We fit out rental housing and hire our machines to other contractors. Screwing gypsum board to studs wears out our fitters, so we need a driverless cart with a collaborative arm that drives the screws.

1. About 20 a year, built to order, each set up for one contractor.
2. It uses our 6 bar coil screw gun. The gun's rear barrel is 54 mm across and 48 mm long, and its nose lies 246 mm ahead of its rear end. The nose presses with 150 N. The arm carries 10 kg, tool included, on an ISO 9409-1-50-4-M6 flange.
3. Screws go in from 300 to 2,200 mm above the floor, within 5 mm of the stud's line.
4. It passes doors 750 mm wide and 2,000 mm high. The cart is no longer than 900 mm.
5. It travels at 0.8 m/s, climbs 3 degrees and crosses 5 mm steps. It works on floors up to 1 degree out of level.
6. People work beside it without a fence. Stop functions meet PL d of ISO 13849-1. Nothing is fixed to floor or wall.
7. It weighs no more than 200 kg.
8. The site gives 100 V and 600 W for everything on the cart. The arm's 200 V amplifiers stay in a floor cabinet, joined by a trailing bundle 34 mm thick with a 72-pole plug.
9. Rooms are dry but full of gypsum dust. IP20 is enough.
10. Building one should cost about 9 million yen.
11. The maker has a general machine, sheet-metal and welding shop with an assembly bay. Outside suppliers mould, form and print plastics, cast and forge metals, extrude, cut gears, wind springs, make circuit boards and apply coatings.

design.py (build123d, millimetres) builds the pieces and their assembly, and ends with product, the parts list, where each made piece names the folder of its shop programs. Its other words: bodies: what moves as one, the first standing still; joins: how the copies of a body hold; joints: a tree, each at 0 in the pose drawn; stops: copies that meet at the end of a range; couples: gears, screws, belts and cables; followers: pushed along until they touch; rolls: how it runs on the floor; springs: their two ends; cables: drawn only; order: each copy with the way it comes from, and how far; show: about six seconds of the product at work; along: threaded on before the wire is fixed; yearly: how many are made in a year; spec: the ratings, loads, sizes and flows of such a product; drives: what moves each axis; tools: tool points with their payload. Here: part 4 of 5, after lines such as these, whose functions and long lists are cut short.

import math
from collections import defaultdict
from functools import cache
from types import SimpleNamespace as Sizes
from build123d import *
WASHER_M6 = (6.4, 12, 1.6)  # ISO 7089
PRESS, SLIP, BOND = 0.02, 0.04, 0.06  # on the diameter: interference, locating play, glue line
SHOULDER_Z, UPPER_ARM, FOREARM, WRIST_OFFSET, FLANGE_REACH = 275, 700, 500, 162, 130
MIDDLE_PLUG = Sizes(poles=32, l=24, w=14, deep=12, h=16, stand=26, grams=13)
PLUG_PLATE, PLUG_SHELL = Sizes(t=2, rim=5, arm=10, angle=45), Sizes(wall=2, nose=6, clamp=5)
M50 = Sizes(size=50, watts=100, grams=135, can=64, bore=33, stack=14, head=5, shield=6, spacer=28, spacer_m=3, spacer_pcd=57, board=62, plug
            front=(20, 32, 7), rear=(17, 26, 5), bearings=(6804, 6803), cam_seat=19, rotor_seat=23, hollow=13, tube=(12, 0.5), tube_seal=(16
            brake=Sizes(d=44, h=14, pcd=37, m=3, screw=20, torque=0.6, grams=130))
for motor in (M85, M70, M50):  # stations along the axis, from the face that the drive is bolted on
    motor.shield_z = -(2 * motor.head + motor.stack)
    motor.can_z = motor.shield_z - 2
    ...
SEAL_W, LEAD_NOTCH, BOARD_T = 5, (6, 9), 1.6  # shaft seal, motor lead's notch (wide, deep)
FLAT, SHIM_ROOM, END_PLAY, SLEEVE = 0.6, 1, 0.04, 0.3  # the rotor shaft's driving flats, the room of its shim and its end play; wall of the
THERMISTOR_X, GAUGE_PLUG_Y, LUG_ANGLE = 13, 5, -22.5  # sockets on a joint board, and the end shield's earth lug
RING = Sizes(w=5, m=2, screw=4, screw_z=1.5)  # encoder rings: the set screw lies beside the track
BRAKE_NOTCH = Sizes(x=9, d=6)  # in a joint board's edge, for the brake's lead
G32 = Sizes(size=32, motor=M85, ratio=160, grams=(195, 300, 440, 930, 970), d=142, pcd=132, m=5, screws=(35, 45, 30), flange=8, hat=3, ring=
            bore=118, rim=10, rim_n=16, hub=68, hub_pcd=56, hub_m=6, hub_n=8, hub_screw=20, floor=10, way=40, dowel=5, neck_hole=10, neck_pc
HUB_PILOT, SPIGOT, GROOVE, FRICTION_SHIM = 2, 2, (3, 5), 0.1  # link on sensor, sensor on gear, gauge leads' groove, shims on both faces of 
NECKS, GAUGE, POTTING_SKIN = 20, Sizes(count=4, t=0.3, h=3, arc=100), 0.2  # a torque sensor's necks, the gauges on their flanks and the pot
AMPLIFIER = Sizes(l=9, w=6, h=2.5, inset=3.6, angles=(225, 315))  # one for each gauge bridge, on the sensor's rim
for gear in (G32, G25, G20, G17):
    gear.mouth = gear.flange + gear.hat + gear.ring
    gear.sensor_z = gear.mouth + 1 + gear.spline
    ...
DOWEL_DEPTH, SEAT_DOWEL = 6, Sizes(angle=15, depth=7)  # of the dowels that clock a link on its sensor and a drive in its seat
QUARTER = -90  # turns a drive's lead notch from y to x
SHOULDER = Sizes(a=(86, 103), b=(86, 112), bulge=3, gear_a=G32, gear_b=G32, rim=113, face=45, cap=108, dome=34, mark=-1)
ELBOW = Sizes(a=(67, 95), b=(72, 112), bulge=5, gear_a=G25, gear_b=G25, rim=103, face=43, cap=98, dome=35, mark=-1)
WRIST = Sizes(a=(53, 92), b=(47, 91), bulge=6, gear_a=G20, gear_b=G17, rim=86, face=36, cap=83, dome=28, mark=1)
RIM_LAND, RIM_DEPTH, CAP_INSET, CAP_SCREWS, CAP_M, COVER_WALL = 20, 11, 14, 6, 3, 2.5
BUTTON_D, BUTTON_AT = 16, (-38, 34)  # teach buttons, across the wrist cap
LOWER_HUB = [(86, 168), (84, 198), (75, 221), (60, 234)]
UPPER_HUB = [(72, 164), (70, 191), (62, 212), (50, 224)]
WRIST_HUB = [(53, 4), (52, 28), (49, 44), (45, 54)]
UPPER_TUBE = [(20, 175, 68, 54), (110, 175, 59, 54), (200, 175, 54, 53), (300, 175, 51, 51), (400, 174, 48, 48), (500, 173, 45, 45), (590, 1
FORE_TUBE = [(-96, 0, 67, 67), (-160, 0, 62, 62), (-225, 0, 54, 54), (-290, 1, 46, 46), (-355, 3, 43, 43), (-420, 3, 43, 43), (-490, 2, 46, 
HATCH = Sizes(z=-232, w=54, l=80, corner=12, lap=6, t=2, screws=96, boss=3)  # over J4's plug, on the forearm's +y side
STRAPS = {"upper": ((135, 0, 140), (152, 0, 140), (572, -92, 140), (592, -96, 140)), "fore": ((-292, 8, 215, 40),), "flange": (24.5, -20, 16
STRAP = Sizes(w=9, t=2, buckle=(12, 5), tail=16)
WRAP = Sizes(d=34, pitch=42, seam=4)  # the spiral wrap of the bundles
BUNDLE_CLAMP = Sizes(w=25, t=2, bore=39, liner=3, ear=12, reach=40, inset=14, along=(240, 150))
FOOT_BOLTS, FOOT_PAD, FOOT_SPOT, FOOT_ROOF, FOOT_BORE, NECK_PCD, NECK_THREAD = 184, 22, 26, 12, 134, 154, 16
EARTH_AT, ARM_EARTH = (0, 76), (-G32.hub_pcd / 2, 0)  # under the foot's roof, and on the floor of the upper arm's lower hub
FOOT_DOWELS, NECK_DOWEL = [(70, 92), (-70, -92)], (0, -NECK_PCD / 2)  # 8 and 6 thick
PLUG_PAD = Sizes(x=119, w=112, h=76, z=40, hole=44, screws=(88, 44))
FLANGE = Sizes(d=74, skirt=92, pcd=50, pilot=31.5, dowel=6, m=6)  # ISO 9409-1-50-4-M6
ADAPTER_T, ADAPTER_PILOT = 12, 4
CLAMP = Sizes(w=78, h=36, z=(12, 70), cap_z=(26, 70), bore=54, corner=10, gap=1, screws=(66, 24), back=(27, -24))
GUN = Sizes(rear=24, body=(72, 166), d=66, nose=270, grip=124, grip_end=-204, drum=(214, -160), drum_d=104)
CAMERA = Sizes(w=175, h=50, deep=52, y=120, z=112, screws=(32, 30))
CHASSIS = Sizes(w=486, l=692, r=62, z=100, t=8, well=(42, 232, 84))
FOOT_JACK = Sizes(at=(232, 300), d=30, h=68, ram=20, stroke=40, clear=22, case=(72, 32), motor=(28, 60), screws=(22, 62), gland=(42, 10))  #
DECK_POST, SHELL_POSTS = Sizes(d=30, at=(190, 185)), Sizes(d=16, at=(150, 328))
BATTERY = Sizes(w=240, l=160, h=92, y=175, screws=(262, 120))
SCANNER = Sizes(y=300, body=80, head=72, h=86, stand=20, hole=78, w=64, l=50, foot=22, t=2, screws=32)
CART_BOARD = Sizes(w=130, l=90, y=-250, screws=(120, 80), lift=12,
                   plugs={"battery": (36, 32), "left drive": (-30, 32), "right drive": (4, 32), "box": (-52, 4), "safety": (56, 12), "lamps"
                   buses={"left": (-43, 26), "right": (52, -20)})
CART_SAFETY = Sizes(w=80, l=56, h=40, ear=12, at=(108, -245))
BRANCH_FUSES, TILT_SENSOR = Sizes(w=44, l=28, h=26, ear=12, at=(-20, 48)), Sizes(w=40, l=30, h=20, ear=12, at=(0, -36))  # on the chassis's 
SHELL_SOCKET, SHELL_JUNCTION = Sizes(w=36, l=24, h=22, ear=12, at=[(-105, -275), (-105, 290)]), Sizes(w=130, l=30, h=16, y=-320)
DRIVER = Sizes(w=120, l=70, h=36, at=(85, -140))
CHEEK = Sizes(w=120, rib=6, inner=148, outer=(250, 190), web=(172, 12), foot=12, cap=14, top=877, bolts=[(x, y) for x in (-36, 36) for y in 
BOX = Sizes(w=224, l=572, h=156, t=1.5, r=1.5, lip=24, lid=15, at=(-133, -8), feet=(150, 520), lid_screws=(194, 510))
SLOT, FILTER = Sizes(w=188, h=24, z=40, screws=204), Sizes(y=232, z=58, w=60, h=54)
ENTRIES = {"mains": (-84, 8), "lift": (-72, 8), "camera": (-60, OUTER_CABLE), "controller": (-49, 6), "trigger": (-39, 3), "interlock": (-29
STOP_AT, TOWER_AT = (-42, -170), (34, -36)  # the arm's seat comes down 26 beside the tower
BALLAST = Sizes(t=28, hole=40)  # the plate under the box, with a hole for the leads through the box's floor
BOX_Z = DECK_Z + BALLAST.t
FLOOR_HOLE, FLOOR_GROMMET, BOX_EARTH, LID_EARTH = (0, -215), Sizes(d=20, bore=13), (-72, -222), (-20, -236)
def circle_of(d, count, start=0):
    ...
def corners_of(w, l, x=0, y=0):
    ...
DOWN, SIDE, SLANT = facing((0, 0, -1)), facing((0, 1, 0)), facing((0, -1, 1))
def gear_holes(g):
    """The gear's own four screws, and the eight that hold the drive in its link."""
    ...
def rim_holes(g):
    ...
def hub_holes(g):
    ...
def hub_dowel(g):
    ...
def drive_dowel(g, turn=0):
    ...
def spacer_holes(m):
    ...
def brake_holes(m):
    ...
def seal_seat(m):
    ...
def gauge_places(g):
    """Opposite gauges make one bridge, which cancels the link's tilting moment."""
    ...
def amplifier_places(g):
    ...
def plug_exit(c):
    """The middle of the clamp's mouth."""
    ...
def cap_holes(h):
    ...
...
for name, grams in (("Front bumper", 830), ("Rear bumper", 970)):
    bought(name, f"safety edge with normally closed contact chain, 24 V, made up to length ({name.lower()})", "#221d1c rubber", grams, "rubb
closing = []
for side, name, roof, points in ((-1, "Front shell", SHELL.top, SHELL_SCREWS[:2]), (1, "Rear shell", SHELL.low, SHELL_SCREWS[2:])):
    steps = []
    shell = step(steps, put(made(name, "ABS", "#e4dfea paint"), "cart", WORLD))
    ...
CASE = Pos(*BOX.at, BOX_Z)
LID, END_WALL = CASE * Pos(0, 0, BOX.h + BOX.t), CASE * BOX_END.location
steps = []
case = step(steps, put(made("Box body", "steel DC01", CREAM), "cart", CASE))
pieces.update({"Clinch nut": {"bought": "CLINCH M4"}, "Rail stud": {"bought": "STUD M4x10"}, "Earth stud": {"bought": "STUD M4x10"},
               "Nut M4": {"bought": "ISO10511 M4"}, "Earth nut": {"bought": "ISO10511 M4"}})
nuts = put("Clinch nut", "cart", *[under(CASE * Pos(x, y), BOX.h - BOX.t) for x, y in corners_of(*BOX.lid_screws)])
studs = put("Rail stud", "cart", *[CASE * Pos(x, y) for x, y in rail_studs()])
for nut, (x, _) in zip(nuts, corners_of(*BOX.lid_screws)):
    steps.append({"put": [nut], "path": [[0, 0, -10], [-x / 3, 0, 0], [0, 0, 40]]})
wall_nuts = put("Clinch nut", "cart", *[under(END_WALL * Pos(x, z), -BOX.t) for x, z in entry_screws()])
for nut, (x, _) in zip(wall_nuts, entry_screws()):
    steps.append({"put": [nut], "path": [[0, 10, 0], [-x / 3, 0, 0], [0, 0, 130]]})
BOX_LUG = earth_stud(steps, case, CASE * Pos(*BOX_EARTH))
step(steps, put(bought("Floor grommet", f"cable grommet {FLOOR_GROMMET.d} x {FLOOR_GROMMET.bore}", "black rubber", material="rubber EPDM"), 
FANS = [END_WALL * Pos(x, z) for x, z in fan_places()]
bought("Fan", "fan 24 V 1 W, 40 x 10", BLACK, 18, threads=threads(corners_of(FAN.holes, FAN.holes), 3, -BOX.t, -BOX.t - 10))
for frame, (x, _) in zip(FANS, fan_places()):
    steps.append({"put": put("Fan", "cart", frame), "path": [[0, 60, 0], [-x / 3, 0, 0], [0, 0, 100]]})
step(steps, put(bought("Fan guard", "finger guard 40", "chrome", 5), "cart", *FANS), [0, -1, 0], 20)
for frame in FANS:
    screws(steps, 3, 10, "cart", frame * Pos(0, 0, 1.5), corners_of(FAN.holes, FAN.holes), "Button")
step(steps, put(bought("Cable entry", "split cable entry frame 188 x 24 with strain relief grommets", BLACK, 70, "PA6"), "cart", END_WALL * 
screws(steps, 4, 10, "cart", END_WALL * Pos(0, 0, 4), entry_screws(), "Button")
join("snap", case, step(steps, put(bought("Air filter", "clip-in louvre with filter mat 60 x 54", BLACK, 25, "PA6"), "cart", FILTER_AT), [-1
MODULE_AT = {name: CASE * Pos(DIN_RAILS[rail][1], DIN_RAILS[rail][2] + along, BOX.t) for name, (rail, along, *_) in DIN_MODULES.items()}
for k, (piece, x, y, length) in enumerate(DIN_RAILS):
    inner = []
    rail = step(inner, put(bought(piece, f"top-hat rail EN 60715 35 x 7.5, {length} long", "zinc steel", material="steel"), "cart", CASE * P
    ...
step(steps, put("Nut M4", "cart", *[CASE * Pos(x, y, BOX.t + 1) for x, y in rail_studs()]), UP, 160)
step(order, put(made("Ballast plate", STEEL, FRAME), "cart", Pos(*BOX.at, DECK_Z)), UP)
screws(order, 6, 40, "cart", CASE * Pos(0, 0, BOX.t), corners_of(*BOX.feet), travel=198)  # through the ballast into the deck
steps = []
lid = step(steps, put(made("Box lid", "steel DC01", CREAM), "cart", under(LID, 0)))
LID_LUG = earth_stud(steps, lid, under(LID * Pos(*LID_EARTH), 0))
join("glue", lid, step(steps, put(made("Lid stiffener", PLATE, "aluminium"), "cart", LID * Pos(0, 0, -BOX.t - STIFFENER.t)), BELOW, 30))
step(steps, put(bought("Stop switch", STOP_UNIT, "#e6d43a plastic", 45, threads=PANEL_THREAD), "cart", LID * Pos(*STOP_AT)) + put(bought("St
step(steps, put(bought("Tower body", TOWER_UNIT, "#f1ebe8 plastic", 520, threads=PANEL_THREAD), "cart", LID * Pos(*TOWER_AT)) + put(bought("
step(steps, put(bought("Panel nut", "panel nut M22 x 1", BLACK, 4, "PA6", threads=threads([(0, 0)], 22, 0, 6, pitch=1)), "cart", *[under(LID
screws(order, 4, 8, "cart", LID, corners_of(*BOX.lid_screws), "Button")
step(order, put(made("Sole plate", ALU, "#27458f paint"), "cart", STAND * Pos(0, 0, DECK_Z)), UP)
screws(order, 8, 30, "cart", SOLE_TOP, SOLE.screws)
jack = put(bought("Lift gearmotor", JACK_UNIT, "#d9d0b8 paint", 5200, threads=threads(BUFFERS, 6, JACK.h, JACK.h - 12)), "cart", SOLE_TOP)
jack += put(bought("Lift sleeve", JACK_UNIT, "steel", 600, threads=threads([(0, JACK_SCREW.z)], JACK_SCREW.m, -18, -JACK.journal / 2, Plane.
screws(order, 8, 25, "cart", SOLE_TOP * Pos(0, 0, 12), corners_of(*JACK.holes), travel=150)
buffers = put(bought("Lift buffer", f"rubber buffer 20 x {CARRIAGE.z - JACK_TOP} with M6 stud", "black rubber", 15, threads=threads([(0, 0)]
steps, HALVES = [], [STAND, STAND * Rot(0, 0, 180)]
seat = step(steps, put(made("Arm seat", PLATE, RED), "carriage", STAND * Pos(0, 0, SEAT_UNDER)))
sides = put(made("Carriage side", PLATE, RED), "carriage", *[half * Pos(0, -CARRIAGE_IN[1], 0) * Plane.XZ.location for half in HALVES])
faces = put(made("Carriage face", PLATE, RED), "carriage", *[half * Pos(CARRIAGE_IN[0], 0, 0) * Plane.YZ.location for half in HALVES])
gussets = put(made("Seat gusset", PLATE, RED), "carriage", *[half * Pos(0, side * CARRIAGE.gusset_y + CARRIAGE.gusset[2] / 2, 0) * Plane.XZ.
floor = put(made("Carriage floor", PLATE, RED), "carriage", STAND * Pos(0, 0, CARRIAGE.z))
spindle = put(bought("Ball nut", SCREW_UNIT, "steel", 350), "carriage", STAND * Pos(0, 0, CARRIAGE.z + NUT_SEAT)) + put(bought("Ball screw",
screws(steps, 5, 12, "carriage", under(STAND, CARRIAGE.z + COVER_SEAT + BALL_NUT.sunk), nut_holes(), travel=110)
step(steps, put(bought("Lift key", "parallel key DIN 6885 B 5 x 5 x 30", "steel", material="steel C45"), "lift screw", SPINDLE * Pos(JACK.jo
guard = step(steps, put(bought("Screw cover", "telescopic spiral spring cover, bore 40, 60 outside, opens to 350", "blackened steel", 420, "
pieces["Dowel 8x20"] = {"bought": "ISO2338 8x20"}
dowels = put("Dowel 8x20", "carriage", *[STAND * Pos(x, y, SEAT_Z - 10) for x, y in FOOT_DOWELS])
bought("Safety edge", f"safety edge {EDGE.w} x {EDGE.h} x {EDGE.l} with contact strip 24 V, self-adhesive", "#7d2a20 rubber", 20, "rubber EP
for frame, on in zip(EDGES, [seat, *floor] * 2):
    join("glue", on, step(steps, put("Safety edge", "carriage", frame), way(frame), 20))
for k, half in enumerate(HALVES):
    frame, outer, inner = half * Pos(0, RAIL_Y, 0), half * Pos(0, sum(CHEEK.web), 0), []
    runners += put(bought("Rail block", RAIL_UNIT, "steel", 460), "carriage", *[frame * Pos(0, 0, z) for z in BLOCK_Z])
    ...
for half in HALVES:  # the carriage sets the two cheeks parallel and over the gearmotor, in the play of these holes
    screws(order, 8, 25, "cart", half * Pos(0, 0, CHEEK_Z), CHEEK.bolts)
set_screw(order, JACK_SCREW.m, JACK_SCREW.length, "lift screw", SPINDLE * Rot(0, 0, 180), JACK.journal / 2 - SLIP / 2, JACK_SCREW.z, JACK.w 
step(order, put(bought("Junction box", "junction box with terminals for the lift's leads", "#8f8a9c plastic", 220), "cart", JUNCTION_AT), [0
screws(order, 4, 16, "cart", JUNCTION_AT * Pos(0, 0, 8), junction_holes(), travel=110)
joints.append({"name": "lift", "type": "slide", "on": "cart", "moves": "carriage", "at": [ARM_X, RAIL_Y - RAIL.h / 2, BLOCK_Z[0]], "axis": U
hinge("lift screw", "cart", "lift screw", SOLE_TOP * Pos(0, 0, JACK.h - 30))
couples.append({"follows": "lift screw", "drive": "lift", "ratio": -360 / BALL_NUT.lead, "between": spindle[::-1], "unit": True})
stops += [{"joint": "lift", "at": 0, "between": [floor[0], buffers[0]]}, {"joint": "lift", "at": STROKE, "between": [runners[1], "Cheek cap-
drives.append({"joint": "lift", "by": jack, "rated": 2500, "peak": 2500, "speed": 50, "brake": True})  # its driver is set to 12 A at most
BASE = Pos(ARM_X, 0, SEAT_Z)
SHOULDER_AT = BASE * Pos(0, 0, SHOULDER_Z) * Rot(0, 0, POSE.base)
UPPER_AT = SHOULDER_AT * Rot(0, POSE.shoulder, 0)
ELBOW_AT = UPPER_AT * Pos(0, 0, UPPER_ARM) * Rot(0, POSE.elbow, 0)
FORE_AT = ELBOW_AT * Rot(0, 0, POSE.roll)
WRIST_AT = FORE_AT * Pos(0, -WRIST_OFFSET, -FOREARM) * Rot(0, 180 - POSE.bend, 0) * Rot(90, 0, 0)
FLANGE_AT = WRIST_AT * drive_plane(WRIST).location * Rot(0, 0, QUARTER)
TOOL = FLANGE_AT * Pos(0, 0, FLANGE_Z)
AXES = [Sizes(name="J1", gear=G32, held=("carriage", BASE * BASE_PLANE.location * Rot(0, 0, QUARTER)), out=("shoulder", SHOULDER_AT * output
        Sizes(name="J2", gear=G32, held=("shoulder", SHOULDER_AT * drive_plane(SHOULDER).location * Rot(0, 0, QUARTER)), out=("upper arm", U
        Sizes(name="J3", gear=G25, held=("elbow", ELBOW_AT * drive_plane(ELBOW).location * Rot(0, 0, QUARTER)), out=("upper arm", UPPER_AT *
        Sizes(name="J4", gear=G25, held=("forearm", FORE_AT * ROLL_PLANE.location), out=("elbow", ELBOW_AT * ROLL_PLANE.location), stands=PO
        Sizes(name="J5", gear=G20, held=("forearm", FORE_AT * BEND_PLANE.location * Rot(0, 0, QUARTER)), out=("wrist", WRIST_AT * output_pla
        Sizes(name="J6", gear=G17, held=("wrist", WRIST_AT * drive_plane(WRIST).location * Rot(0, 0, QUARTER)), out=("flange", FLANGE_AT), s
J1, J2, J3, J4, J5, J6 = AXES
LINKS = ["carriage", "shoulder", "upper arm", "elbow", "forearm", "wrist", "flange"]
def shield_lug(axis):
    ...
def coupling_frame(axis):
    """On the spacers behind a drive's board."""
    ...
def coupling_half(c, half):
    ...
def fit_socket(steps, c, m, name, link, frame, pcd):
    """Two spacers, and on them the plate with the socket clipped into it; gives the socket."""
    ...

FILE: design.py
def plug_in(steps, c, link, frame, socket, out=None):
    """A plug goes straight onto its socket, or comes to it by an opening that lies in the direction out."""
    plug = put(coupling_half(c, "plug"), link, frame)
    lift = [(PLUG_SHELL.nose + 2) * v for v in way(frame)]
    steps.append({"put": plug, "path": [lift, [100 * v for v in out or way(frame)]]})
    join("clamp", socket, *plug)


def plug_drive(steps, axis, out=None):
    plug_in(steps, axis.gear.motor.coupling, axis.held[0], coupling_frame(axis), axis.socket, out)


def fit_drive(outer, axis, host):
    """Builds an axis's drive on the bench, and bolts it into the piece host.
    It comes with its own length of harness, from the socket behind it through its tube, and so is changed without de-pinning anything.
    For service the socket's plate, the board, both encoder rings, the brake, and the sensor with its tube come off again after their screws."""
    g, m, (link, held), (other, out), rotor = axis.gear, axis.gear.motor, axis.held, axis.out, f"{axis.name} rotor"
    front, back, steps = way(held), way(held, *BELOW), []
    motor, brake = f"frameless servo motor {m.size} x {m.stack}, 200 V {m.watts} W, with thermistor", f"spring-applied brake 24 V, {m.brake.torque} N m"
    reducer = f"strain wave reducer size {g.size}, {g.ratio}:1, hat type with crossed roller bearing"

    def bearing(number, z):
        rings = put(bought(f"Bearing {number} outer", f"sealed ball bearing {number}", "steel", material="bearing steel 100Cr6"), link, held * Pos(0, 0, z))
        return rings + put(bought(f"Bearing {number} inner", f"sealed ball bearing {number}", "steel", material="bearing steel 100Cr6"), rotor, held * Pos(0, 0, z))

    def encoder_ring(name, what, grams, body, frame, seat, z):
        tapped = threads([(0, z + RING.screw_z)], RING.m, m.ring / 2, seat / 2, Plane.YZ)
        step(steps, put(bought(name, f"absolute magnetic encoder ring {m.ring}, {what}", "blackened steel", grams, threads=tapped), body, frame), back, 40)
        set_screw(steps, RING.m, RING.screw, body, frame, seat / 2, z + RING.screw_z)

    housing = step(steps, put(made(f"Motor housing {g.size}", ALU, "aluminium"), link, held))
    stator = step(steps, put(bought(f"Stator {m.size}", motor, "copper", round(0.76 * m.grams)), link, held), back)
    ahead = bearing(m.bearings[0], 0)
    step(steps, ahead, back)
    shaft = step(steps, put(made(f"Rotor shaft {m.size}", "steel C45", "steel"), rotor, held), back, 110)
    magnets = step(steps, put(bought(f"Rotor {m.size}", motor, "steel", round(0.24 * m.grams)), rotor, held), back, 90)
    behind = bearing(m.bearings[1], m.shield_z - m.rear[2])
    step(steps, behind, back)
    step(steps, put(bought(f"Bearing shim {m.size}", f"shim ring for bearing {m.bearings[1]}, chosen for 0.02 to 0.05 of end play", "steel", material="steel"), link, held), back)
    shield = step(steps, put(made(f"End shield {m.size}", ALU, "aluminium"), link, held), back)
    earth_point(steps, 3, 8, link, shield_lug(axis), 30)
    pair = put(bought(f"Brake {m.size}", brake, "blackened steel", round(0.88 * m.brake.grams)), link, held) + put(bought(f"Brake disc {m.size}", brake, "steel", round(0.12 * m.brake.grams)), rotor, held)
    step(steps, pair, back, 40)
    screws(steps, m.brake.m, m.brake.screw, link, under(held, m.brake_z - m.brake.h), brake_holes(m))
    step(steps, put(spacers(m.spacer_m, m.spacer, m.shield + 2 * m.spacer_m), link, *[under(held * Pos(x, y), m.brake_z) for x, y in spacer_holes(m)]), back, 45)
    encoder_ring(f"Motor encoder ring {m.size}", "17 bit, multiturn", 12, rotor, held, m.ring_seat - BOND, m.shaft_z)
    seal = step(steps, put(bought(f"Shaft seal {m.size}", f"lip seal {m.front[0]} x {seal_seat(m)} x {SEAL_W}", "black rubber", material="rubber NBR"), link, held), front)
    inner_seal = step(steps, put(bought(f"Tube seal {m.size}", f"lip seal {m.tube[0]} x {m.tube_seal[0]} x {m.tube_seal[1]}", "black rubber", material="rubber NBR"), rotor, held), front, 20)
    unit = put(bought(f"Flexspline {g.size}", reducer, "steel", g.grams[0]), link, held) + put(bought(f"Wave generator {g.size}", reducer, "steel", g.grams[1]), rotor, held)
    unit += put(bought(f"Circular spline {g.size}", reducer, "steel", g.grams[2]), other, out) + put(bought(f"Roller outer ring {g.size}", reducer, "steel", g.grams[3]), link, held)
    unit += put(bought(f"Roller inner ring {g.size}", reducer, "steel", g.grams[4], threads=threads(rim_holes(g), g.m, g.mouth + 1, g.mouth - 8.5)), other, out)
    unit += put(bought(f"Output seal {g.size}", reducer, "black rubber", material="rubber NBR"), link, held)
    step(steps, unit, front)  # greased, with liquid gasket on its fixed faces and round the torque sensor's spigot
    screws(steps, g.m, g.screws[0], link, held * Pos(0, 0, g.mouth), gear_holes(g)[0])
    step(steps, put(bought(f"Rim shim {g.size}", f"diamond-coated friction shim {g.out - 1} x {FRICTION_SHIM}", "steel", material="steel"), other, out), front, 20)
    inner, pin = [], f"Dowel {g.dowel}x12"
    pieces[pin] = {"bought": f"ISO2338 {g.dowel}x12"}
    sensor = step(inner, put(made(f"Torque sensor {g.size}", "alloy steel 42CrMo4", "steel"), other, out))
    gauges = put(bought(f"Strain gauge {g.size}", f"strain gauge half bridge 1000 ohm, bonded in a hole of {g.neck_hole}", "#c98a2b plastic", 0.02), other, *[out * place for place in gauge_places(g)])
    step(inner, gauges, front, 25)
    amplifiers = put(bought("Gauge amplifier", "potted bridge amplifier 5 V, output 0.5 to 4.5 V", BLACK, 0.3), other, *[out * place for place in amplifier_places(g)])
    step(inner, amplifiers, front, 25)
    dowel = step(inner, put(pin, other, out * Pos(*hub_dowel(g)[0], g.hub_z - DOWEL_DEPTH)), front, 20)
    potting = put(bought(f"Sensor seal {g.size}", f"soft fluorosilicone potting, poured in a torque sensor of size {g.size}", "grey rubber", material="silicone"), other, out)
    inner.append({"put": potting, "in_place": "poured"})
    group(steps, f"{axis.name} sensor", inner, front, 30)
    screws(steps, g.m, g.screws[2], other, out * Pos(0, 0, g.rim_z), rim_holes(g))
    tube = step(steps, put(made(f"Cable tube {g.size}", "stainless steel 304", "steel"), other, out), back, 170)
    encoder_ring(f"Output encoder ring {m.size}", "20 bit", 18, other, out, m.tube[0], m.ring_z)
    inner = []
    board = step(inner, put(made(f"Joint board {m.size}", "FR4", "green"), link, under(held, m.board_z)))
    head = step(inner, put(bought(f"Encoder head {m.size}", f"two-track encoder read head 5 V for rings of {m.ring}, the motor's track with a serial line of its own", BLACK, 3), link, held), front, 20)
    bush = step(inner, put(bought(f"Tube bush {m.size}", f"flanged plain bearing {m.tube[0]} x {m.tube[0] + 2}, polyamide", "dark grey plastic", material="PA6"), link, held), back, 10)
    group(steps, f"{axis.name} board", inner, back, 30)  # the bush centres it on the tube
    screws(steps, m.spacer_m, 8, link, under(held, m.board_z - BOARD_T), spacer_holes(m)[1::2])
    if axis is not J6:
        step(steps, put(bought(f"Lead sleeve {g.size}", f"slit PTFE sleeve {m.tube[0] - 2 * m.tube[1]:g} x {SLEEVE}, cut to length and flared", "white plastic", 3, "PTFE", flexible=True), other, out), front, 180)
    axis.socket = fit_socket(steps, m.coupling, m.spacer_m, f"Plug plate {m.size}", link, coupling_frame(axis), m.spacer_pcd)
    join("press", host, step(outer, put(pin, link, held * Pos(*drive_dowel(g)[0], -SEAT_DOWEL.depth)), front, 60))
    group(outer, f"{axis.name} drive", steps, front, 170)
    screws(outer, g.m, g.screws[1], link, held * Pos(0, 0, g.mouth), gear_holes(g)[1])
    step(outer, put(bought(f"Friction shim {g.size}", f"diamond-coated friction shim {g.hub - 1} x {FRICTION_SHIM}", "steel", material="steel"), other, out), front, 20)
    join("glue", housing, stator)
    join("press", housing, seal)
    join("press", shaft, ahead[1], behind[1], inner_seal)
    join("glue", shaft, magnets, unit[1])
    join("glue", sensor, tube, *potting, *gauges, *amplifiers)
    join("press", sensor, dowel)
    join("solder", board, head)
    join("glue", board, bush)
    parent, child = sorted((link, other), key=LINKS.index)
    hinge(axis.name, parent, child, held * Pos(0, 0, g.mouth - g.ring / 2), [limit - axis.stands for limit in axis.limits])
    hinge(rotor, link, rotor, held)
    couples.append({"follows": rotor, "drive": axis.name, "ratio": (g.ratio + 1) * (1 if link == parent else -1), "between": [unit[1], unit[2] if link == parent else unit[0]], "unit": True})
    drives.append({"joint": axis.name, "by": [stator, magnets], "rated": axis.rated, "peak": axis.peak, "speed": axis.speed, "brake": True})


def screw_link(steps, axis, travel):
    g, (link, out) = axis.gear, axis.out
    screws(steps, g.hub_m, g.hub_screw, link, out * Pos(0, 0, g.hub_z + g.floor), hub_holes(g), travel=travel)


def hub_frame(axis):
    """On the spacers in a hub of the upper arm, with its x toward the other hub."""
    g = axis.gear
    return axis.out[1] * Pos(0, 0, g.hub_z + g.floor + MIDDLE_PLUG.stand) * Rot(0, 0, QUARTER if axis is J2 else -QUARTER)


def couple_hub(axis):
    """The drive's harness comes through the hub's floor, and meets that of the upper arm under the cover."""
    frame = hub_frame(axis)
    plug_in(order, MIDDLE_PLUG, "upper arm", frame, fit_socket(order, MIDDLE_PLUG, 3, "Hub plate", "upper arm", frame, axis.gear.hub_pcd))


def fit_cover(name, finish, link, frame, holes, fittings=()):
    cover = put(made(name, "PA12", finish), link, frame)
    group(order, name.lower(), [{"put": cover}, *fittings], way(frame), 40) if fittings else step(order, cover, way(frame), 40)
    screws(order, CAP_M, 8, link, frame * Pos(0, 0, 2), holes, travel=40)


steps = []
foot = step(steps, put(made("Base foot", CAST, WHITE), "carriage", BASE))
pieces["Dowel 6x14"] = {"bought": "ISO2338 6x14"}
join("press", foot, step(steps, put("Dowel 6x14", "carriage", BASE * Pos(*NECK_DOWEL, FOOT_H - 7)), UP, 20))
step(steps, put(made("Base neck", ALU, WHITE), "carriage", BASE), UP, 30)
screws(steps, 6, 25, "carriage", under(BASE, FOOT_H - FOOT_ROOF), circle_of(NECK_PCD, 8, 22.5), travel=110)
FOOT_LUG = under(BASE * Pos(*EARTH_AT), FOOT_H - FOOT_ROOF) * Rot(0, 0, 180)
earth_point(steps, 5, 12, "carriage", FOOT_LUG, 100)
fit_drive(steps, J1, "Base neck-1")
plug_drive(steps, J1)  # through the foot's open sole; its leads have a turn to spare, so the drive can also be lifted out to its plug
PLUG, PLUG_UNIT = BASE * PLUG_PLANE.location, "heavy-duty connector 72 poles 250 V 10 A, keyed"
step(steps, put(bought("Base socket", PLUG_UNIT + ", bulkhead housing", "#8e8a84 paint", 260), "carriage", PLUG), [1, 0, 0], 30)
screws(steps, 4, 12, "carriage", PLUG * Pos(0, 0, 4), corners_of(*PLUG_PAD.screws), travel=45)
group(order, "base", steps, UP, 160)
screws(order, 12, 40, "carriage", BASE * Pos(0, 0, FOOT_PAD), corners_of(FOOT_BOLTS, FOOT_BOLTS), travel=170)
join("clamp", "Base socket-1", step(order, put(bought("Cable hood", PLUG_UNIT + ", hood with lever clip", "#a39d90 paint", 420), "carriage", PLUG), [1, 0, 0], 30))
step(order, put(made("Shoulder housing", CAST, WHITE), "shoulder", SHOULDER_AT), UP)
screw_link(order, J1, 190)
fit_drive(order, J2, "Shoulder housing-1")
plug_drive(order, J2, way(SHOULDER_AT * SLANT.location))
step(order, put(made("Upper arm", CAST, WHITE), "upper arm", UPPER_AT), way(J2.out[1]))
screw_link(order, J2, 110)
ARM_LUG = J2.out[1] * Pos(*ARM_EARTH, G32.hub_z + G32.floor) * Rot(0, 0, 20)
earth_point(order, 4, 10, "upper arm", ARM_LUG, 110)
couple_hub(J2)
steps = []
step(steps, put(made("Forearm", CAST, WHITE), "forearm", FORE_AT))
fit_drive(steps, J4, "Forearm-1")
fit_drive(steps, J5, "Forearm-1")
plug_drive(steps, J4, way(FORE_AT * HATCH_PLANE.location))
plug_drive(steps, J5)
step(steps, put(made("Elbow housing", CAST, WHITE), "elbow", ELBOW_AT), way(J4.out[1]))
screw_link(steps, J4, 180)
fit_drive(steps, J3, "Elbow housing-1")
plug_drive(steps, J3, way(ELBOW_AT * SLANT.location))
group(order, "forearm", steps, way(J3.out[1], *BELOW), 60)
screw_link(order, J3, 100)
couple_hub(J3)
step(order, put(made("Wrist housing", CAST, WHITE), "wrist", WRIST_AT), way(J5.out[1]))
screw_link(order, J5, 150)
fit_drive(order, J6, "Wrist housing-1")
plug_drive(order, J6, way(WRIST_AT * SLANT.location))
flange = step(order, put(made("Tool flange", ALU, "aluminium"), "flange", FLANGE_AT), way(TOOL), 40)
screw_link(order, J6, 30)
WRIST_CAP = WRIST_AT * SLANT.offset(WRIST.face).location
fit_cover("Shoulder cap", BLUE, "shoulder", SHOULDER_AT * SLANT.offset(SHOULDER.face).location, cap_holes(SHOULDER))
fit_cover("Elbow cap", BLUE, "elbow", ELBOW_AT * SLANT.offset(ELBOW.face).location, cap_holes(ELBOW))
steps, BUTTONS = [], [WRIST_CAP * Pos(0, y, BUTTON_Z) for y in BUTTON_AT]
for name, finish, frame in zip(("Teach button", "Tool button"), ("#58c9a4 plastic", "#dfe0f4 plastic"), BUTTONS):
    step(steps, put(bought(name, f"push button 16 mm 24 V ({name.lower()})", finish, 8, threads=threads([(0, 0)], BUTTON_D, -1, -14, male=True, pitch=1)), "wrist", frame), way(frame), 30)
step(steps, put(bought("Button nut", "panel nut M16 x 1", "zinc steel", 3, "brass", threads=threads([(0, 0)], BUTTON_D, 0, 3, pitch=1)), "wrist", *[under(frame, -6) for frame in BUTTONS]), way(WRIST_CAP, *BELOW), 30)
fit_cover("Wrist cap", BLUE, "wrist", WRIST_CAP, cap_holes(WRIST), steps)
for name, link, frame, outline, z in (("Shoulder cover", "upper arm", UPPER_AT, LOWER_HUB, 0), ("Elbow cover", "upper arm", UPPER_AT, UPPER_HUB, UPPER_ARM), ("Wrist cover", "forearm", FORE_AT, WRIST_HUB, -FOREARM)):
    fit_cover(name, WHITE, link, frame * cover_plane(outline, z).location, cover_holes(outline))
step(order, put(made("Forearm hatch", "PA12", WHITE), "forearm", FORE_AT), way(FORE_AT * HATCH_PLANE.location), 40)
for plane in hatch_screws():
    screws(order, CAP_M, 8, "forearm", FORE_AT * plane.offset(HATCH.boss).location, [(0, 0)], "Button")

# ---------------------------------------------------------------- tool
AHEAD, GUN_UNIT = way(TOOL), "pneumatic coil screw gun 6 bar, screws 25 to 41 mm"
join("press", flange, step(order, put("Dowel 6x14", "flange", TOOL * Pos(0, FLANGE.pcd / 2, -7)), AHEAD, 20))
step(order, put(made("Tool adapter", ALU, "aluminium"), "flange", TOOL), AHEAD, 30)
screws(order, 6, 16, "flange", TOOL * Pos(0, 0, ADAPTER_T - 7), flange_holes())
step(order, put(made("Gun cradle", ALU, "aluminium"), "flange", TOOL), AHEAD, 20)
screws(order, 5, 60, "flange", TOOL * Pos(0, 0, CLAMP.z[1] - 7), cradle_holes())
gun = [put(bought(name, GUN_UNIT, finish, grams), body, TOOL)[0] for name, finish, grams, body in (
    ("Gun body", "#8e2a1e paint", 1250, "flange"), ("Gun nose", "#4a2a24 paint", 260, "flange"), ("Gun magazine", BLACK, 300, "flange"),
    ("Magazine cover", "#8a8078 plastic", 40, "flange"), ("Air plug", "chrome", 25, "flange"), ("Gun bit", "steel", 45, "bit"), ("Gun trigger", BLACK, 8, "trigger"))]
for name, male, depth in (("Gun body", False, 12), ("Air plug", True, 9)):
    pieces[name]["threads"] = threads([(0, 0)], AIR_THREAD, -GUN.grip_end, -GUN.grip_end - depth, GRIP, male, 1.337)
step(order, gun, AHEAD, 60)
steps, STAY, COIL = [], TOOL * CRADLE_SIDE.location, "push solenoid 24 V 40 W at 10% duty, 20 N at 4 mm"
solenoid = put(bought("Trigger solenoid", COIL, BLACK, 110, threads=threads(solenoid_holes(), 4, 0, -7, SOLENOID_SIDE)), "flange", TOOL)
solenoid += put(bought("Solenoid plunger", COIL, "steel", 15), "plunger", TOOL)
step(steps, solenoid)
step(steps, put(spacers(4, (CLAMP.w - SOLENOID.w) // 2, 6), "flange", *[TOOL * SOLENOID_SIDE.location * Pos(*hole) for hole in solenoid_holes()]), way(STAY), 20)
step(steps, put(made("Solenoid stay", PLATE, "black paint"), "flange", STAY), way(STAY), 20)
screws(steps, 4, 12, "flange", STAY * Pos(0, 0, SOLENOID.stay), solenoid_holes(), "Button")
group(order, "solenoid", steps, way(STAY), 70)
screws(order, 4, 12, "flange", STAY * Pos(0, 0, SOLENOID.stay), STAY_HOLES, "Button")
for name in ("plunger", "trigger"):
    joints.append({"name": name, "type": "slide", "on": "flange", "moves": name, "at": point(TOOL, 0, TRIGGER.y, TRIGGER.z[1]), "axis": way(TOOL, *BELOW), "range": [0, TRIGGER.stroke]})
stops += [{"joint": "plunger", "at": end, "between": solenoid} for end in (0, TRIGGER.stroke)]
followers = [{"joint": "trigger", "between": [gun[6], solenoid[1]], "toward": -1}]  # the gun's own valve spring returns both
drives.append({"joint": "plunger", "by": solenoid, "rated": 20, "peak": 20, "speed": 100})  # for 0.3 s in every 3
TOP = TOOL * CLAMP_TOP.location
join("clamp", gun[0], step(order, put(made("Gun clamp", ALU, "aluminium"), "flange", TOOL), way(TOP), 50))
screws(order, 5, 30, "flange", TOP * Pos(0, 0, CLAMP_SEAT - CLAMP.h), corners_of(*CLAMP.screws))
steps = []
step(steps, put(made("Camera bracket", "PA12", "#2a6fd6 plastic"), "flange", TOOL))
step(steps, put(bought("Camera", "stereo 3D camera 24 V 9 W, Ethernet", "#1c2258 paint", 650, threads=threads(corners_of(*CAMERA.screws, 0, CAMERA.y), 4, CAMERA.z, CAMERA.z + 8)), "flange", TOOL), AHEAD, 20)
screws(steps, 4, 12, "flange", under(TOOL, CAMERA.z - 7), corners_of(*CAMERA.screws, 0, CAMERA.y))
group(order, "camera", steps, way(TOP), 40)
screws(order, 4, 12, "flange", TOP * Pos(0, 0, 6), bracket_holes())
# Air: 6 bar by the site's hose, which plugs into the grip; every stop vents it. The gun's piston also pushes the bit on as it turns; only the turn is a joint
hinge("bit", "flange", "bit", TOOL * Pos(0, 0, GUN.body[1] - 10))
drives.append({"joint": "bit", "by": [gun[0], gun[5]], "rated": 2, "peak": 4, "speed": 15600})
STRAP_AT = [(f"Strap {k}", *where) for k, where in enumerate(
    [*[("upper arm", UPPER_AT, UPPER_TUBE, *place) for place in STRAPS["upper"]], *[("forearm", FORE_AT, FORE_TUBE, *place) for place in STRAPS["fore"]],
     ("flange", FLANGE_AT, FLANGE_SKIRT, *STRAPS["flange"])], 1)]
for name, link, frame, *_ in STRAP_AT:
    strap = put(bought(name, f"hook-and-loop cable strap {STRAP.w} wide, with buckle", "black fabric", 4, "fabric"), link, frame)
    order.append({"put": strap, "in_place": "tied"})
    join("tie", flange if link == "flange" else link.capitalize() + "-1", *strap)
order += closing
CLAMP_UNIT = f"rubber-lined cable clamp {WRAP.d}, steel band {BUNDLE_CLAMP.w} x {BUNDLE_CLAMP.t}, for M6"
CLAMPS_AT = [places["Clamp rib"][0] * place * Rot(180, 0, 0) for place in bundle_clamp_places()]
pieces.update({"Washer M6": {"bought": "ISO7089 M6"}, "Nut M6": {"bought": "ISO7040 M6"}})

for frame in CLAMPS_AT:
    behind = under(frame, -CHEEK.rib)
    step(order, put(bought("Bundle clamp", CLAMP_UNIT, "blackened steel", material="steel"), "cart", frame)
         + put(bought("Clamp liner", CLAMP_UNIT, "black rubber", material="rubber EPDM"), "cart", frame), way(frame), 40)
    screws(order, 6, 25, "cart", frame * Pos(0, 0, 2 * BUNDLE_CLAMP.t), [(0, 0)])
    step(order, put("Washer M6", "cart", behind), way(behind), 25)
    step(order, put("Nut M6", "cart", behind * Pos(0, 0, WASHER_M6[2])), way(behind), 25)

# ================================================================ electrics
# Rails:
#   200 V, 5 A from the arm's controller (a cabinet of its own) by the wrapped bundle to the base socket, and on by the arm's harness. That is parted
#     by a keyed coupling behind each drive and in each hub of the upper arm. At its drive's socket each motor's three phases branch off, and the serial pair
#     that runs from its encoder to its own amplifier. Phases, encoder pairs and signals lie in leads of their own, each screened.
#     The earth is a core of 1.5 mm2, 0.07 ohm to the wrist with its couplings. It is screwed to the foot, the upper arm and every end shield, and so bonds each link.
#   24 V, 2 A from the same socket: the signal lead (24 V, 0 V, brake enable and two RS-485 buses, which end in resistors in J6's socket), with a stub to each joint board.
#     Torque is sensed in two channels that share nothing but the fused 24 V: each has its own gauge bridge, amplifier on the sensor, screened lead, socket,
#     regulator, processor and bus, and its own switch in the brake's line. The arm's controller compares the two, and stops if they differ or one falls silent.
#     Channel A also reads the output encoder, channel B the motor's thermistor and, on J6, the two buttons.
#     The brakes are let off one after another and then held at half voltage, 1.3 A at most.
#   100 V, 6 A from the site by the bundle: residual-current breaker, line filter, power supply. Its earth goes to the box's stud, and on to lid and supply.
#   24 V, 20 A (30 A for 4 s) from that supply: fused terminal block, then sequence controller, computer, wireless unit, safety relay, fans
#     and the lift driver (set to 12 A at most), which reaches the lift's motor, brake and encoder by the junction box;
#     through both contactors in series and the trigger relay, which the sequence controller switches, to the gun's solenoid (1.7 A);
#     through both contactors and the bundle to the dump valve (0.2 A), which sits with the air's regulator at the site's end of the hose.
#     The outer cable carries the solenoid's pair, and the camera's supply and link from the computer; the sequence controller lights the tower.
#   25.9 V, 40 A from the battery, whose own contactor the key switch works, to the cart board: a 15 A fuse for each wheel driver (6 A, 18 A peak),
#     and these feed their motors, brakes and encoders; a 10 A fuse for the cart's safety controller, which feeds scanner, tilt sensor and the four feet (1.7 A each);
#     1.5 A for sonars and lamps. The scanner's scan goes by Ethernet to the computer, which steers by it.
#     The branch to the switch panel is fused 50 from the battery: 1 A for the key switch, and 5 A for the charger's 4, behind a diode that keeps the socket dead.
# Stops: the stop button (two channels) and the lift's safety edges (an upper and a lower circuit, by the junction box) trip the safety relay. Each of its
# two channels drops a contactor of its own, so the trigger springs back and the hose is vented; it reads both mirror contacts before a reset.
# Both channels also go to the stop input of the arm's controller, which ramps down and then sets the brakes, to the lift driver's safe torque off,
# which sets the lift's brake, and to the cart's safety controller. One fault, a welded contact or a shorted relay, leaves every stop working.
# A pressed edge bars only the way that closes on it, by the driver's safe direction: the lift backs off 50 mm at once, and then stops. Without power,
# the lever on its motor lets the brake off, and a hexagon key in the motor's shaft winds it by hand.
# The cart's safety controller takes each bumper, the scanner's two outputs, the tilt sensor and the feet's switches, takes the torque off both wheel drivers
# in two channels, and trips the safety relay in turn. The interlock lead joins it to the safety unit of the arm's controller, in two channels each way:
# without "feet down and level" that unit holds the arm in its folded zone, and without "arm folded" the wheels have no torque and the feet can't rise.
# Every stop latches until the reset button is pressed; while that is held, the cart may creep off a bumper.
cables = []
BUTTON_PLUG = (-0.4, 1)  # on the small joint board, in radii of its sockets
EARTH = "#7fb82a"
# The arm's leads are insulated with ETFE and laid for twisting; all but the earth are screened. They fill 37, 29, 44, 35 and 48% of the sleeves of J1 to J5
POWER = (5, 5, 4.5, 4, 4, 4)  # the three phases of each motor: 0.75 mm2 for J1 and J2, 0.5 for J3, 0.34 for the rest
ENCODERS = (5.5, 5, 4.5, 4, 3.6, 2.4)  # a twisted pair for each of six motors, down to one
SIGNAL, EARTH_CORE = 4.5, 2.5  # three cores of 0.34 mm2 and two twisted pairs; 1.5 mm2
GAUGE_LEAD = 1.2


def at(body, frame, where, heading):
    return [body, point(frame, *where), way(frame, *heading)]


def lead(d, colour, *stations):
    cables.append({"d": d, "finish": f"{colour} rubber", "through": list(stations)})


def backward(stations):
    return [[body, where, [-v for v in heading]] for body, where, heading in stations[::-1]]


def smooth(body, points):
    """Stations along a free run, each heading from its neighbour before to the one after."""
    return [[body, list(p), way(WORLD, *(Vector(b) - Vector(a)))] for a, p, b in zip(points[:1] + points, points, points[1:] + points[-1:])]


def socket(axis, x, y):
    """A lead leaving one of the sockets on a joint board."""
    (link, held), m = axis.held, axis.gear.motor
    return at(link, held, (x * m.plugs, y * m.plugs, m.board_z - BOARD_T), BELOW)


def u_turn(start, end, depth=6):
    """From a station to a parallel one that heads back."""
    (body, a, out), b = start, end[1]
    across = Vector(b) - Vector(a)
    level = across.dot(Vector(out))
    across -= Vector(out) * level
    foot = Vector(a) + Vector(out) * max(level, depth)
    return [start, [body, list(foot), out], [body, list(foot + across / 2 + Vector(out) * (across.length / 2)), list(across.normalized())], end]


def s_bend(start, end):
    """Two like arcs from a station to a parallel one."""
    (body, a, heading), b = start, Vector(end[1])
    chord, heading = (b - Vector(a)).normalized(), Vector(heading)
    return [start, [body, list((Vector(a) + b) / 2), list(chord * 2 * chord.dot(heading) - heading)], end]


def harness(axis):
    """The leads that serve this axis and those beyond it."""
    k = AXES.index(axis)
    return [(EARTH_CORE, EARTH), *[(d, "orange") for d in POWER[k:]], (ENCODERS[k], "green"), (SIGNAL, "grey")]


def bundle(leads, stations, across, twists=()):
    """Leads side by side in a ring about a way. The first lies toward across, and one without a colour is a gap; the ring turns by twists at the first stations."""
    sizes, across, spokes = [d for d, _ in leads], Vector(across), []
    r = sum(sizes) / (2 * len(sizes) * math.sin(math.pi / len(sizes)))
    for k, (_, _, heading) in enumerate(stations):
        before, heading = Vector(stations[max(k - 1, 0)][2]), Vector(heading)
        if before.cross(heading).length > 1e-4:
            across = across.rotate(Axis((0, 0, 0), before.cross(heading)), before.get_angle(heading))
        across = across.rotate(Axis((0, 0, 0), heading), twists[k] if k < len(twists) else 0)
        spokes.append(across * r)
    for k, (d, colour) in enumerate(leads):
        angle = 360 * (sum(sizes[:k]) + (d - sizes[0]) / 2) / sum(sizes)
        if colour:
            lead(d, colour, *[[body, list(Vector(where) + spoke.rotate(Axis((0, 0, 0), heading), angle)), heading] for (body, where, heading), spoke in zip(stations, spokes)])


def plug_mouth(link, frame, c):
    return at(link, frame, plug_exit(c), (1, 0, 0))


def drive_plug(axis):
    return plug_mouth(axis.held[0], coupling_frame(axis), axis.gear.motor.coupling)


def tube_twist(axis):
    """From the gauges' sockets on the board to their groove in the sensor."""
    return Vector(way(axis.held[1], 1, 0, 0)).get_signed_angle(Vector(way(axis.out[1], 0, -1, 0)), Vector(way(axis.held[1])))


def drive_harness(axis, leads, end):
    """From the clamp of a drive's socket through its tube to the next clamp; between the two it takes the joint's twist. The gauge leads run in its gap."""
    (link, held), (other, out), g, m = axis.held, axis.out, axis.gear, axis.gear.motor
    stations = [at(link, coupling_frame(axis), (0, 0, -m.coupling.deep), BELOW), at(link, held, (0, 0, m.tube_z), UP), at(other, out, (0, 0, (m.tube_z + g.hub_z) / 2), UP),
                *s_bend(at(other, out, (0, 0, g.hub_z), UP), *backward([end]))]
    bundle([(2 * GAUGE_LEAD, None), *leads], stations, way(held, 1, 0, 0), [0, 0, *[tube_twist(axis) / 2] * 2])


def barrel(lug, body="cart"):
    return at(body, lug, (15, 0, 2), (1, 0, 0))


lead(EARTH_CORE, EARTH, at("carriage", PLUG, (14, 0, -8), BELOW), at("carriage", BASE, (70, 40, 56), (-1, 1, 0.4)), at("carriage", FOOT_LUG, (15, 0, 2), (-1, 0.2, -0.6)))
bundle(harness(J1), [drive_plug(J1), at("carriage", BASE, (-36, 58, 16), (-1, 0, 0.1)), at("carriage", BASE, (-78, 4, 24), (0, -1, 0.1)),  # a turn to spare, round the inside of the foot
                     *s_bend(at("carriage", BASE, (-4, -76, 30), (1, 0, 0)), at("carriage", PLUG, (0, 0, -22), UP)), at("carriage", PLUG, (0, 0, -8), UP)], UP)
drive_harness(J1, harness(J2), drive_plug(J2))
for axis in (J2, J3):
    drive_harness(axis, harness(J3), at("upper arm", hub_frame(axis), (0, 0, -MIDDLE_PLUG.deep), BELOW))
lead(EARTH_CORE, EARTH, barrel(ARM_LUG, "upper arm"), at("upper arm", hub_frame(J2), (-10, -3, -MIDDLE_PLUG.deep), UP))
bundle(harness(J3), [plug_mouth("upper arm", hub_frame(J2), MIDDLE_PLUG), at("upper arm", UPPER_AT, (18, 184, 180), UP), at("upper arm", UPPER_AT, (-18, 174, 350), UP),
                     at("upper arm", UPPER_AT, (14, 180, 520), UP), *backward([plug_mouth("upper arm", hub_frame(J3), MIDDLE_PLUG)])], way(UPPER_AT, 1, 0, 0))
drive_harness(J4, harness(J4), drive_plug(J3))
bundle(harness(J5), [drive_plug(J4), at("forearm", FORE_AT, (-36.5, 0, -247), BELOW), at("forearm", FORE_AT, (8, -14, -350), (0.2, 0, -1)),
                     *s_bend(at("forearm", FORE_AT, (0, 20, 55 - FOREARM), BELOW), *backward([drive_plug(J5)]))], way(FORE_AT, 0, 1, 0))
drive_harness(J5, harness(J6), drive_plug(J6))
for y in BUTTON_AT:
    for x, colour in ((-1.5, "black"), (1.5, "red")):
        beside = x + y / 12
        lead(1.2, colour, at("wrist", WRIST_CAP, (x, y, BUTTON_Z - 14), BELOW), at("wrist", WRIST_CAP, (12 + x, y * 0.9, BUTTON_Z - 30), (1, -y / 60, -0.4)),
             at(*J6.held, (-BUTTON_PLUG[0] * M50.plugs + beside, M50.plugs + 2, M50.board_z - 16), UP), *backward([socket(J6, beside / 60 - BUTTON_PLUG[0], BUTTON_PLUG[1])]))
for axis in AXES:
    (link, held), (other, out), g, m, c = axis.held, axis.out, axis.gear, axis.gear.motor, axis.gear.motor.coupling
    edge, bore, top, notch = m.board / 2 - 1.4, m.tube[0] / 2 - m.tube[1] - 1.2, g.hub_z - 3.6, m.can / 2 - 4
    branch = m.board_z - BOARD_T - c.stand + (c.deep - PLUG_SHELL.clamp) / 2 + 1  # where the drive's own leads enter its socket
    for x, colour in ((-1.6, "red"), (0, "white"), (1.6, "black")):  # the stator's own leads, by the notches of can and end shield
        lead(1.4, colour, at(link, held, (x, m.size / 2 - 3.2, m.shield_z + 2.6), (0, 1, 0)), at(link, held, (x, notch, m.shield_z - 4), BELOW), at(link, held, (x, notch, m.brake_z), BELOW),
             at(link, held, (x, m.board / 2 + 1.2, m.board_z - BOARD_T), BELOW), at(link, held, (x, c.w / 2 + 1, branch), (0, -1, 0)))
    lead(1.2, "yellow", at(link, held, (0, m.size / 2 - 3.2, m.shield_z + 4.6), (0, 1, 0)), at(link, held, (0, notch + 2, m.shield_z - 4), BELOW), at(link, held, (0, notch + 2, m.brake_z), BELOW),
         at(link, held, (-THERMISTOR_X, m.plugs + 1, m.board_z), BELOW))  # its thermistor
    lead(EARTH_CORE, EARTH, barrel(shield_lug(axis), link), at(link, held, (m.lug_r + 3, 12, m.brake_z - 12), BELOW), at(link, held, (m.board / 2 + 1.5, 3, m.board_z - BOARD_T), BELOW),
         at(link, held, (c.l / 2 + 1, 0, branch), (-1, 0, 0)))
    lead(4, "grey", socket(axis, -1, 0), at(link, held, (-c.l / 2 - 1, 0, branch), (1, 0, -0.2)))  # the board's stub: supply, enable, both buses and the motor's encoder
    lead(1.6, "blue", at(link, held, (0, -m.brake.d / 2, m.brake_z - m.brake.h + 4), (-1, -1, -1)), at(link, held, (-BRAKE_NOTCH.x, -edge, m.board_z + 4), BELOW),
         *backward(u_turn(socket(axis, 0, -1), at(link, held, (-BRAKE_NOTCH.x, -edge, m.board_z - 5), UP), 3)))
    tabs = [[at(other, out * place, (g.neck_hole / 2 - 0.9, 0, z), UP) for z in ((g.recess + g.rim_z + GAUGE.h) / 2 - 0.5, g.rim_z)] for place in gauge_places(g)]
    for k, (amplifier, side) in enumerate(zip(amplifier_places(g), (-1, 1))):  # each channel by itself: from gauge to gauge over the necks, to its amplifier, and to its own socket
        over = [at(other, out * Rot(0, 0, 90 * k + turn), (g.neck_pcd / 2 + side, 0, g.rim_z + 2.8), (0, 1, 0)) for turn in (18, 70, 123, 174, 200)]
        lead(0.8, "white", *tabs[k], *over[:4], *backward(tabs[k + 2]))
        lead(0.8, "white", *tabs[k + 2], over[4], at(other, out * amplifier, (-AMPLIFIER.w / 2, -3, AMPLIFIER.h / 2), (1, 1, 0)))
        x = side * (GAUGE_LEAD / 2 + 0.05)
        if axis is J6:
            into_bore = [at(other, out, (x, -bore - 4.6, top), (0, 1, 0)), at(other, out, (x, 1.6 - bore, top - 6), BELOW)]
        else:  # over the sleeve's flare
            into_bore = [at(other, out, (x, -bore - 10.8, top), (0, 1, 0)), at(other, out, (x, -bore - 7.2, g.hub_z), UP), at(other, out, (x, -bore - 3.6, g.hub_z + 3.6), (0, 1, 0)), at(other, out, (x, -bore, g.hub_z), BELOW)]
        lead(GAUGE_LEAD, "white", at(other, out * amplifier, (-AMPLIFIER.w / 2, 0, AMPLIFIER.h / 2), (-1, -side, 0)), at(other, out, (side * 6, -g.hub / 2 - 5, top), (-side, 0, 0)),
             at(other, out, (x, -g.hub / 2, top), (0, 1, 0)), *into_bore, at(other, held * Rot(0, 0, tube_twist(axis) / 2), (bore, x, (m.tube_z + g.hub_z) / 2), BELOW),
             at(link, held, (bore, x, m.tube_z), BELOW), at(link, held, (bore + 4.6, 2 * x, m.tube_z - 4.6), (1, side / 4, 0)),
             at(link, held, (m.plugs - 6, side * GAUGE_PLUG_Y, m.tube_z - 4.6), (1, 0, 0)), *backward([socket(axis, 1, side * GAUGE_PLUG_Y / m.plugs)]))


def cart_plug(name):
    return at("cart", CONTROLLER, (*CART_BOARD.plugs[name], BOARD_T), UP)


def cart_lead(d, start, over, end, colour="black"):
    """From one unit over free points to another; both ends head out of their units."""
    lead(d, colour, start, *smooth("cart", [start[1], *over, end[1]])[1:-1], *backward([end]))


def window_back(k, x=0):
    return at("cart", wall_plane(*SHELL_WINDOWS[k][2:]).location, (x, 8, -WINDOW_DEPTH), BELOW)


def safety_plug(k):
    """Two rows of seven on the cart's safety controller."""
    return at("cart", SAFETY_AT, (11 * (k // 2) - 33, 28 * (k % 2) - 14, CART_SAFETY.h), UP)


def socket_top(k, x):
    return at("cart", SOCKETS_AT[k], (x, 0, SHELL_SOCKET.h), UP)


def junction_end(side, y):
    return at("cart", JUNCTION_UNDER_ROOF, (side * SHELL_JUNCTION.w / 2, y, -SHELL_JUNCTION.h / 2), (side, 0, 0))


def round_post(side, z):
    """Outside the shell's posts, so that the lead comes away with the shell."""
    return [(side * 224, -300, z), (side * 190, -338, z), (side * 130, -342, z), (side * 95, -331, z + 8)]


def battery_plug(x):
    return at("cart", FLOOR, (x, BATTERY.y - BATTERY.l / 2, 60), (0, -1, 0))


cart_lead(7, battery_plug(30), [(30, 0, 172), (30, -150, 176), (34, -196, 166)], cart_plug("battery"), "red")
FUSE_IN, FUSE_OUT = (at("cart", FUSES_AT, (x, 0, BRANCH_FUSES.h), UP) for x in (12, -12))
cart_lead(7, battery_plug(BRANCH_FUSES.at[0]), [], FUSE_IN, "red")  # 50 long, and as thick as the main lead
cart_lead(5, FUSE_OUT, [(-26, -10, 172), (-40, -170, 176), (-76, -250, 166)], socket_top(0, 12), "red")  # key switch and charging
cart_lead(4, at("cart", TILT_AT, (0, 0, TILT_SENSOR.h), UP), [(8, -70, 162), (52, -176, 166), (80, -240, 184)], safety_plug(2), "yellow")
for side, name in ((-1, "left"), (1, "right")):
    x, y = side * DRIVER.at[0], DRIVER.at[1]
    cart_lead(5, cart_plug(f"{name} drive"), [(x * 0.55, -205, 165)], at("cart", FLOOR, (x, y - 10, DRIVER.h), UP))
    cart_lead(2.5, at("cart", CONTROLLER, (*CART_BOARD.buses[name], BOARD_T), UP), [(x * 0.8, -200, 172)], at("cart", FLOOR, (x + side * 20, y - 10, DRIVER.h), UP), "grey")
    cart_lead(3, safety_plug(12 + (side < 0)), [((x + CART_SAFETY.at[0]) / 2, -186, 180)], at("cart", FLOOR, (x + side * 35, y - 10, DRIVER.h), UP), "yellow")  # safe torque off
    cart_lead(6, at("cart", FLOOR, (x, y + 20, DRIVER.h), UP), [(x, -60, 178)], at(f"{name} swing arm", WORLD, (x, 0, WHEEL_Z + 39), UP))
cart_lead(4, cart_plug("safety"), [(74, -238, 172)], safety_plug(5), "red")
FOOT_WAYS = ([(-150, -288, 172), (-40, -280, 178), (60, -278, 176)], [(168, -290, 166)], [(160, 260, 170), (150, 150, 176), (150, -150, 178), (138, -230, 176)],
             [(-160, 260, 170), (-150, 150, 176), (-140, -60, 182), (20, -110, 190), (100, -200, 184)])
for (x, y), over, k in zip(jack_holes(FOOT_JACK.gland[0]), FOOT_WAYS, (1, 0, 4, 7)):
    cart_lead(4, at("cart", FLOOR, (x, y, 4), UP), over, safety_plug(k))
SCANNER_PLUGS = [at("cart", FLOOR, (side * SCANNER.body / 2, SCANNER.y, SCANNER.stand + 20), (side, 0, 0)) for side in (-1, 1)]
cart_lead(4, SCANNER_PLUGS[1], [(110, 290, 160), (140, 230, 172), (140, -150, 180), (130, -205, 176)], safety_plug(8), "yellow")
cart_lead(3, socket_top(0, 4), [(-70, -292, 162)], cart_plug("sonars"))
cart_lead(3, socket_top(0, -4), [(-90, -290, 166), (-10, -292, 168)], cart_plug("lamps"))
cart_lead(3, socket_top(0, -12), [(-90, -268, 178), (60, -264, 182)], safety_plug(3), "yellow")  # front bumper and reset button
cart_lead(3, socket_top(1, 0), [(-126, 266, 170), (-136, 200, 178), (-130, -50, 186), (30, -100, 196), (112, -196, 188)], safety_plug(6), "yellow")  # rear bumper

# On the shell. Each lead ends in a keyed plug in a socket of its own.
for k, n in enumerate(sorted(range(9), key=lambda n: SHELL_WINDOWS[n][3])):
    for d, beside, colour in [(2, 0, "black")] if SHELL_WINDOWS[n][0] == "Sonar" else [(1.5, -1, "black"), (1.5, 1, "red")]:
        back, x = window_back(n, beside), 14 * (k - 4) + beside
        wall_x, _, z = back[1]
        over = [(wall_x - math.copysign(9, wall_x), -341.5, z + 3), (0.6 * wall_x, -339, 164)] if abs(wall_x) > SHELL_POSTS.at[0] else [((wall_x + x) / 2, -332, (z + 172) / 2)]
        cart_lead(d, back, over, at("cart", JUNCTION_UNDER_ROOF, (x, 0, -SHELL_JUNCTION.h), BELOW), colour)
for n, side in ((9, -1), (10, 1)):
    cart_lead(2.5, window_back(n), round_post(side, 176), junction_end(side, -6))
cart_lead(5, window_back(11), [(228, -165, 140), (226, -240, 172), *round_post(1, 182)], junction_end(1, 4), "red")
BUMPER_ENDS, GAP_X = [at("cart", wall_plane(*where).location, (0, 0, 0), BELOW) for where in BUMPER_LEADS], -CHASSIS.w / 2 - 5
cart_lead(2.5, BUMPER_ENDS[0], [(GAP_X, -140, 74), (GAP_X, -144, 96), (GAP_X, -150, 116), (-232, -215, 166), *round_post(-1, 182)], junction_end(-1, 4))
cart_lead(2.5, BUMPER_ENDS[1], [(GAP_X, 140, 74), (GAP_X, 144, 96), (GAP_X, 150, 116), (-228, 205, 140), (-200, 250, 136), (-165, 215, 130), (-152, 250, 124), (-146, 284, 120)],
          at("cart", SOCKETS_AT[1], (-SHELL_SOCKET.w / 2, 0, 12), (-1, 0, 0)))
cart_lead(7, at("cart", JUNCTION_UNDER_ROOF, (-50, SHELL_JUNCTION.l / 2, -SHELL_JUNCTION.h / 2), (0, 1, 0)),
          [(-62, -250, 192), (-84, -150, 190), (-122, -112, 184), (-158, -150, 170), (-160, -215, 146), (-166, -258, 126)], at("cart", SOCKETS_AT[0], (-SHELL_SOCKET.w / 2, 0, 12), (-1, 0, 0)))


def terminal(name, side, along=0):
    across, h = DIN_MODULES[name][3:5]
    return at("cart", MODULE_AT[name], ((across / 2 - 9) * side, along, h - 18), UP)


def box_lead(d, start, end, colour="blue"):
    """An arch under the lid."""
    a, b = (Vector(*station[1][:2], BOX_Z + 139) for station in (start, end))
    reach = (b - a).length
    shares = (0.5,) if reach < 80 else (25 / reach, 1 - 25 / reach)
    lead(d, colour, start, *[at("cart", WORLD, a + (b - a) * share, b - a) for share in shares], *backward([end]))


for d, a, b in ((4, ("Breaker", -1), ("Line filter", -1)), (4, ("Line filter", 1), ("Power supply", -1, -20)), (5, ("Power supply", 1, 10), ("Terminal block", -1, -20)), (5, ("Terminal block", -1, 20), ("Lift driver", -1, -12)),
                (3, ("Terminal block", -1, 0), ("Safety relay", 1)), (3, ("Terminal block", -1, 10), ("Sequence controller", 1, -30)), (3, ("Terminal block", -1, 28), ("Computer", -1, -40)),
                (3, ("Computer", 1, 40), ("Wireless unit", 1)), (3, ("Computer", -1, 40), ("Sequence controller", 1, 30)), (3, ("Sequence controller", 1, 0), ("Lift driver", -1, 16)),
                (3, ("Terminal block", -1, 15), ("Contactor", 1, -7)), (3, ("Contactor", 1, 0), ("Second contactor", 1, 0)), (3, ("Second contactor", 1, 7), ("Trigger relay", -1, -3)),
                (2, ("Sequence controller", 1, 45), ("Trigger relay", -1, 3)), (3, ("Safety relay", 1, -7), ("Terminal block", -1, -10))):
    box_lead(d, terminal(*a), terminal(*b))
for k, name in enumerate(("Contactor", "Second contactor")):  # each channel of the stop has its contactor, and its own inputs on the lift driver
    box_lead(3, terminal("Safety relay", -1, 6 * k - 3), terminal(name, -1), "yellow")
    box_lead(3, terminal("Safety relay", 1, 8 * k - 20), terminal("Lift driver", -1, 6 * k), "yellow")
for side in (-3, 3):  # a pair of cores for each channel
    cart_lead(3, at("cart", LID, (STOP_AT[0] + side, STOP_AT[1], -42), BELOW), [point(CASE, side - 58, -156, 98), point(CASE, side - 88, -90, 112), point(CASE, side - 88, -24, 120)], terminal("Safety relay", -1, 4 * side), "yellow")
cart_lead(3, at("cart", LID, (*TOWER_AT, -14), BELOW), [point(CASE, 20, -10, 126), point(CASE, -8, 80, 120)], terminal("Sequence controller", 1, 15), "grey")
for frame, (x, _) in zip(FANS, fan_places()):
    for side, colour in ((-2, "black"), (2, "red")):
        cart_lead(1.5, at("cart", frame, (side, 0, -BOX.t - 10), BELOW), [point(CASE, x / 2 + 44 + side, -215, 86)], terminal("Terminal block", 1, 2 * side - 20), colour)


def through_floor(x, y):
    return [at("cart", CASE, (FLOOR_HOLE[0] + x, FLOOR_HOLE[1] + y, z), UP) for z in (-22 - BALLAST.t, 20)]


lead(4, "grey", cart_plug("box"), at("cart", WORLD, (-90, -234, 172), (-1, 0.3, 0.3)), *through_floor(3.2, 0), at("cart", CASE, (8, -194, 70), (0, 1, 0.3)), *backward([terminal("Terminal block", -1, -28)]))
lead(4, "yellow", safety_plug(9), at("cart", WORLD, (50, -215, 188), (-1, 0, 0)), at("cart", WORLD, (-104, -220, 186), (-1, 0, 0)), *through_floor(0, 3.2),
     at("cart", CASE, (0, -170, 110), (0, 1, 0.5)), at("cart", CASE, (-4, -50, 126), (0, 1, 0)), *backward([terminal("Safety relay", 1, -16)]))
lead(4, "green", SCANNER_PLUGS[0], *smooth("cart", [(-40, 300, 148), (-110, 296, 166), (-146, 240, 174), (-146, -60, 176), (-140, -190, 180), (-134, -225, 208)])[1:-1], *through_floor(-3.2, 0),
     at("cart", CASE, (2, -176, 114), (0, 1, 0.5)), at("cart", CASE, (6, -50, 130), (0, 1, 0)), *backward([terminal("Computer", -1, -25)]))


def through_entry(name):
    return [at("cart", END_WALL, (ENTRIES[name][0], SLOT.z, z), UP) for z in (-12, 5)]


def in_strap(k):
    _, link, frame, rows, z, angle, *_ = STRAP_AT[k]
    return at(link, frame, cable_place(rows, z, angle), UP if link == "forearm" else BELOW)


def wrap_seam(stations):
    """Where the bundle bends, the turns of its wrap gape, and the black leads show between them."""
    path = Spline(*[Vector(where) for _, where, _ in stations], tangents=[Vector(heading) for *_, heading in stations])
    quarters, across, seam = round(4 * path.length / WRAP.pitch), Vector(UP), []
    for k in range(quarters + 1):
        middle, heading = path @ (k / quarters), path % (k / quarters)
        across = heading.cross(across).normalized()
        seam.append(at("cart", WORLD, middle + across * (WRAP.d - 1) / 2, heading * WRAP.pitch + heading.cross(across) * math.pi * WRAP.d))
    return seam


cart_lead(2.5, barrel(BOX_LUG), [point(CASE, -36, -228, 20), point(CASE, -30, -256, 70), point(CASE, -62, -250, 128)], barrel(LID_LUG), EARTH)  # long enough to lay the lid aside
cart_lead(2.5, barrel(BOX_LUG), [point(CASE, -36, -204, 30), point(CASE, -10, -196, 100), point(CASE, -10, -80, 128), point(CASE, -44, 170, 138)], terminal("Power supply", -1, -28), EARTH)
BOX_LOOM = smooth("cart", [(-212, -325, 290), (-200, -350, 266), (-140, -358, 230), (-40, -358, 224), (50, -345, 230), (108, -322, 262), (126, -304, 326), (110, -292, 390)])
IN_CLAMPS = [at("cart", frame * BUNDLE_EYE.location, (0, 0, 0), UP) for frame in CLAMPS_AT]
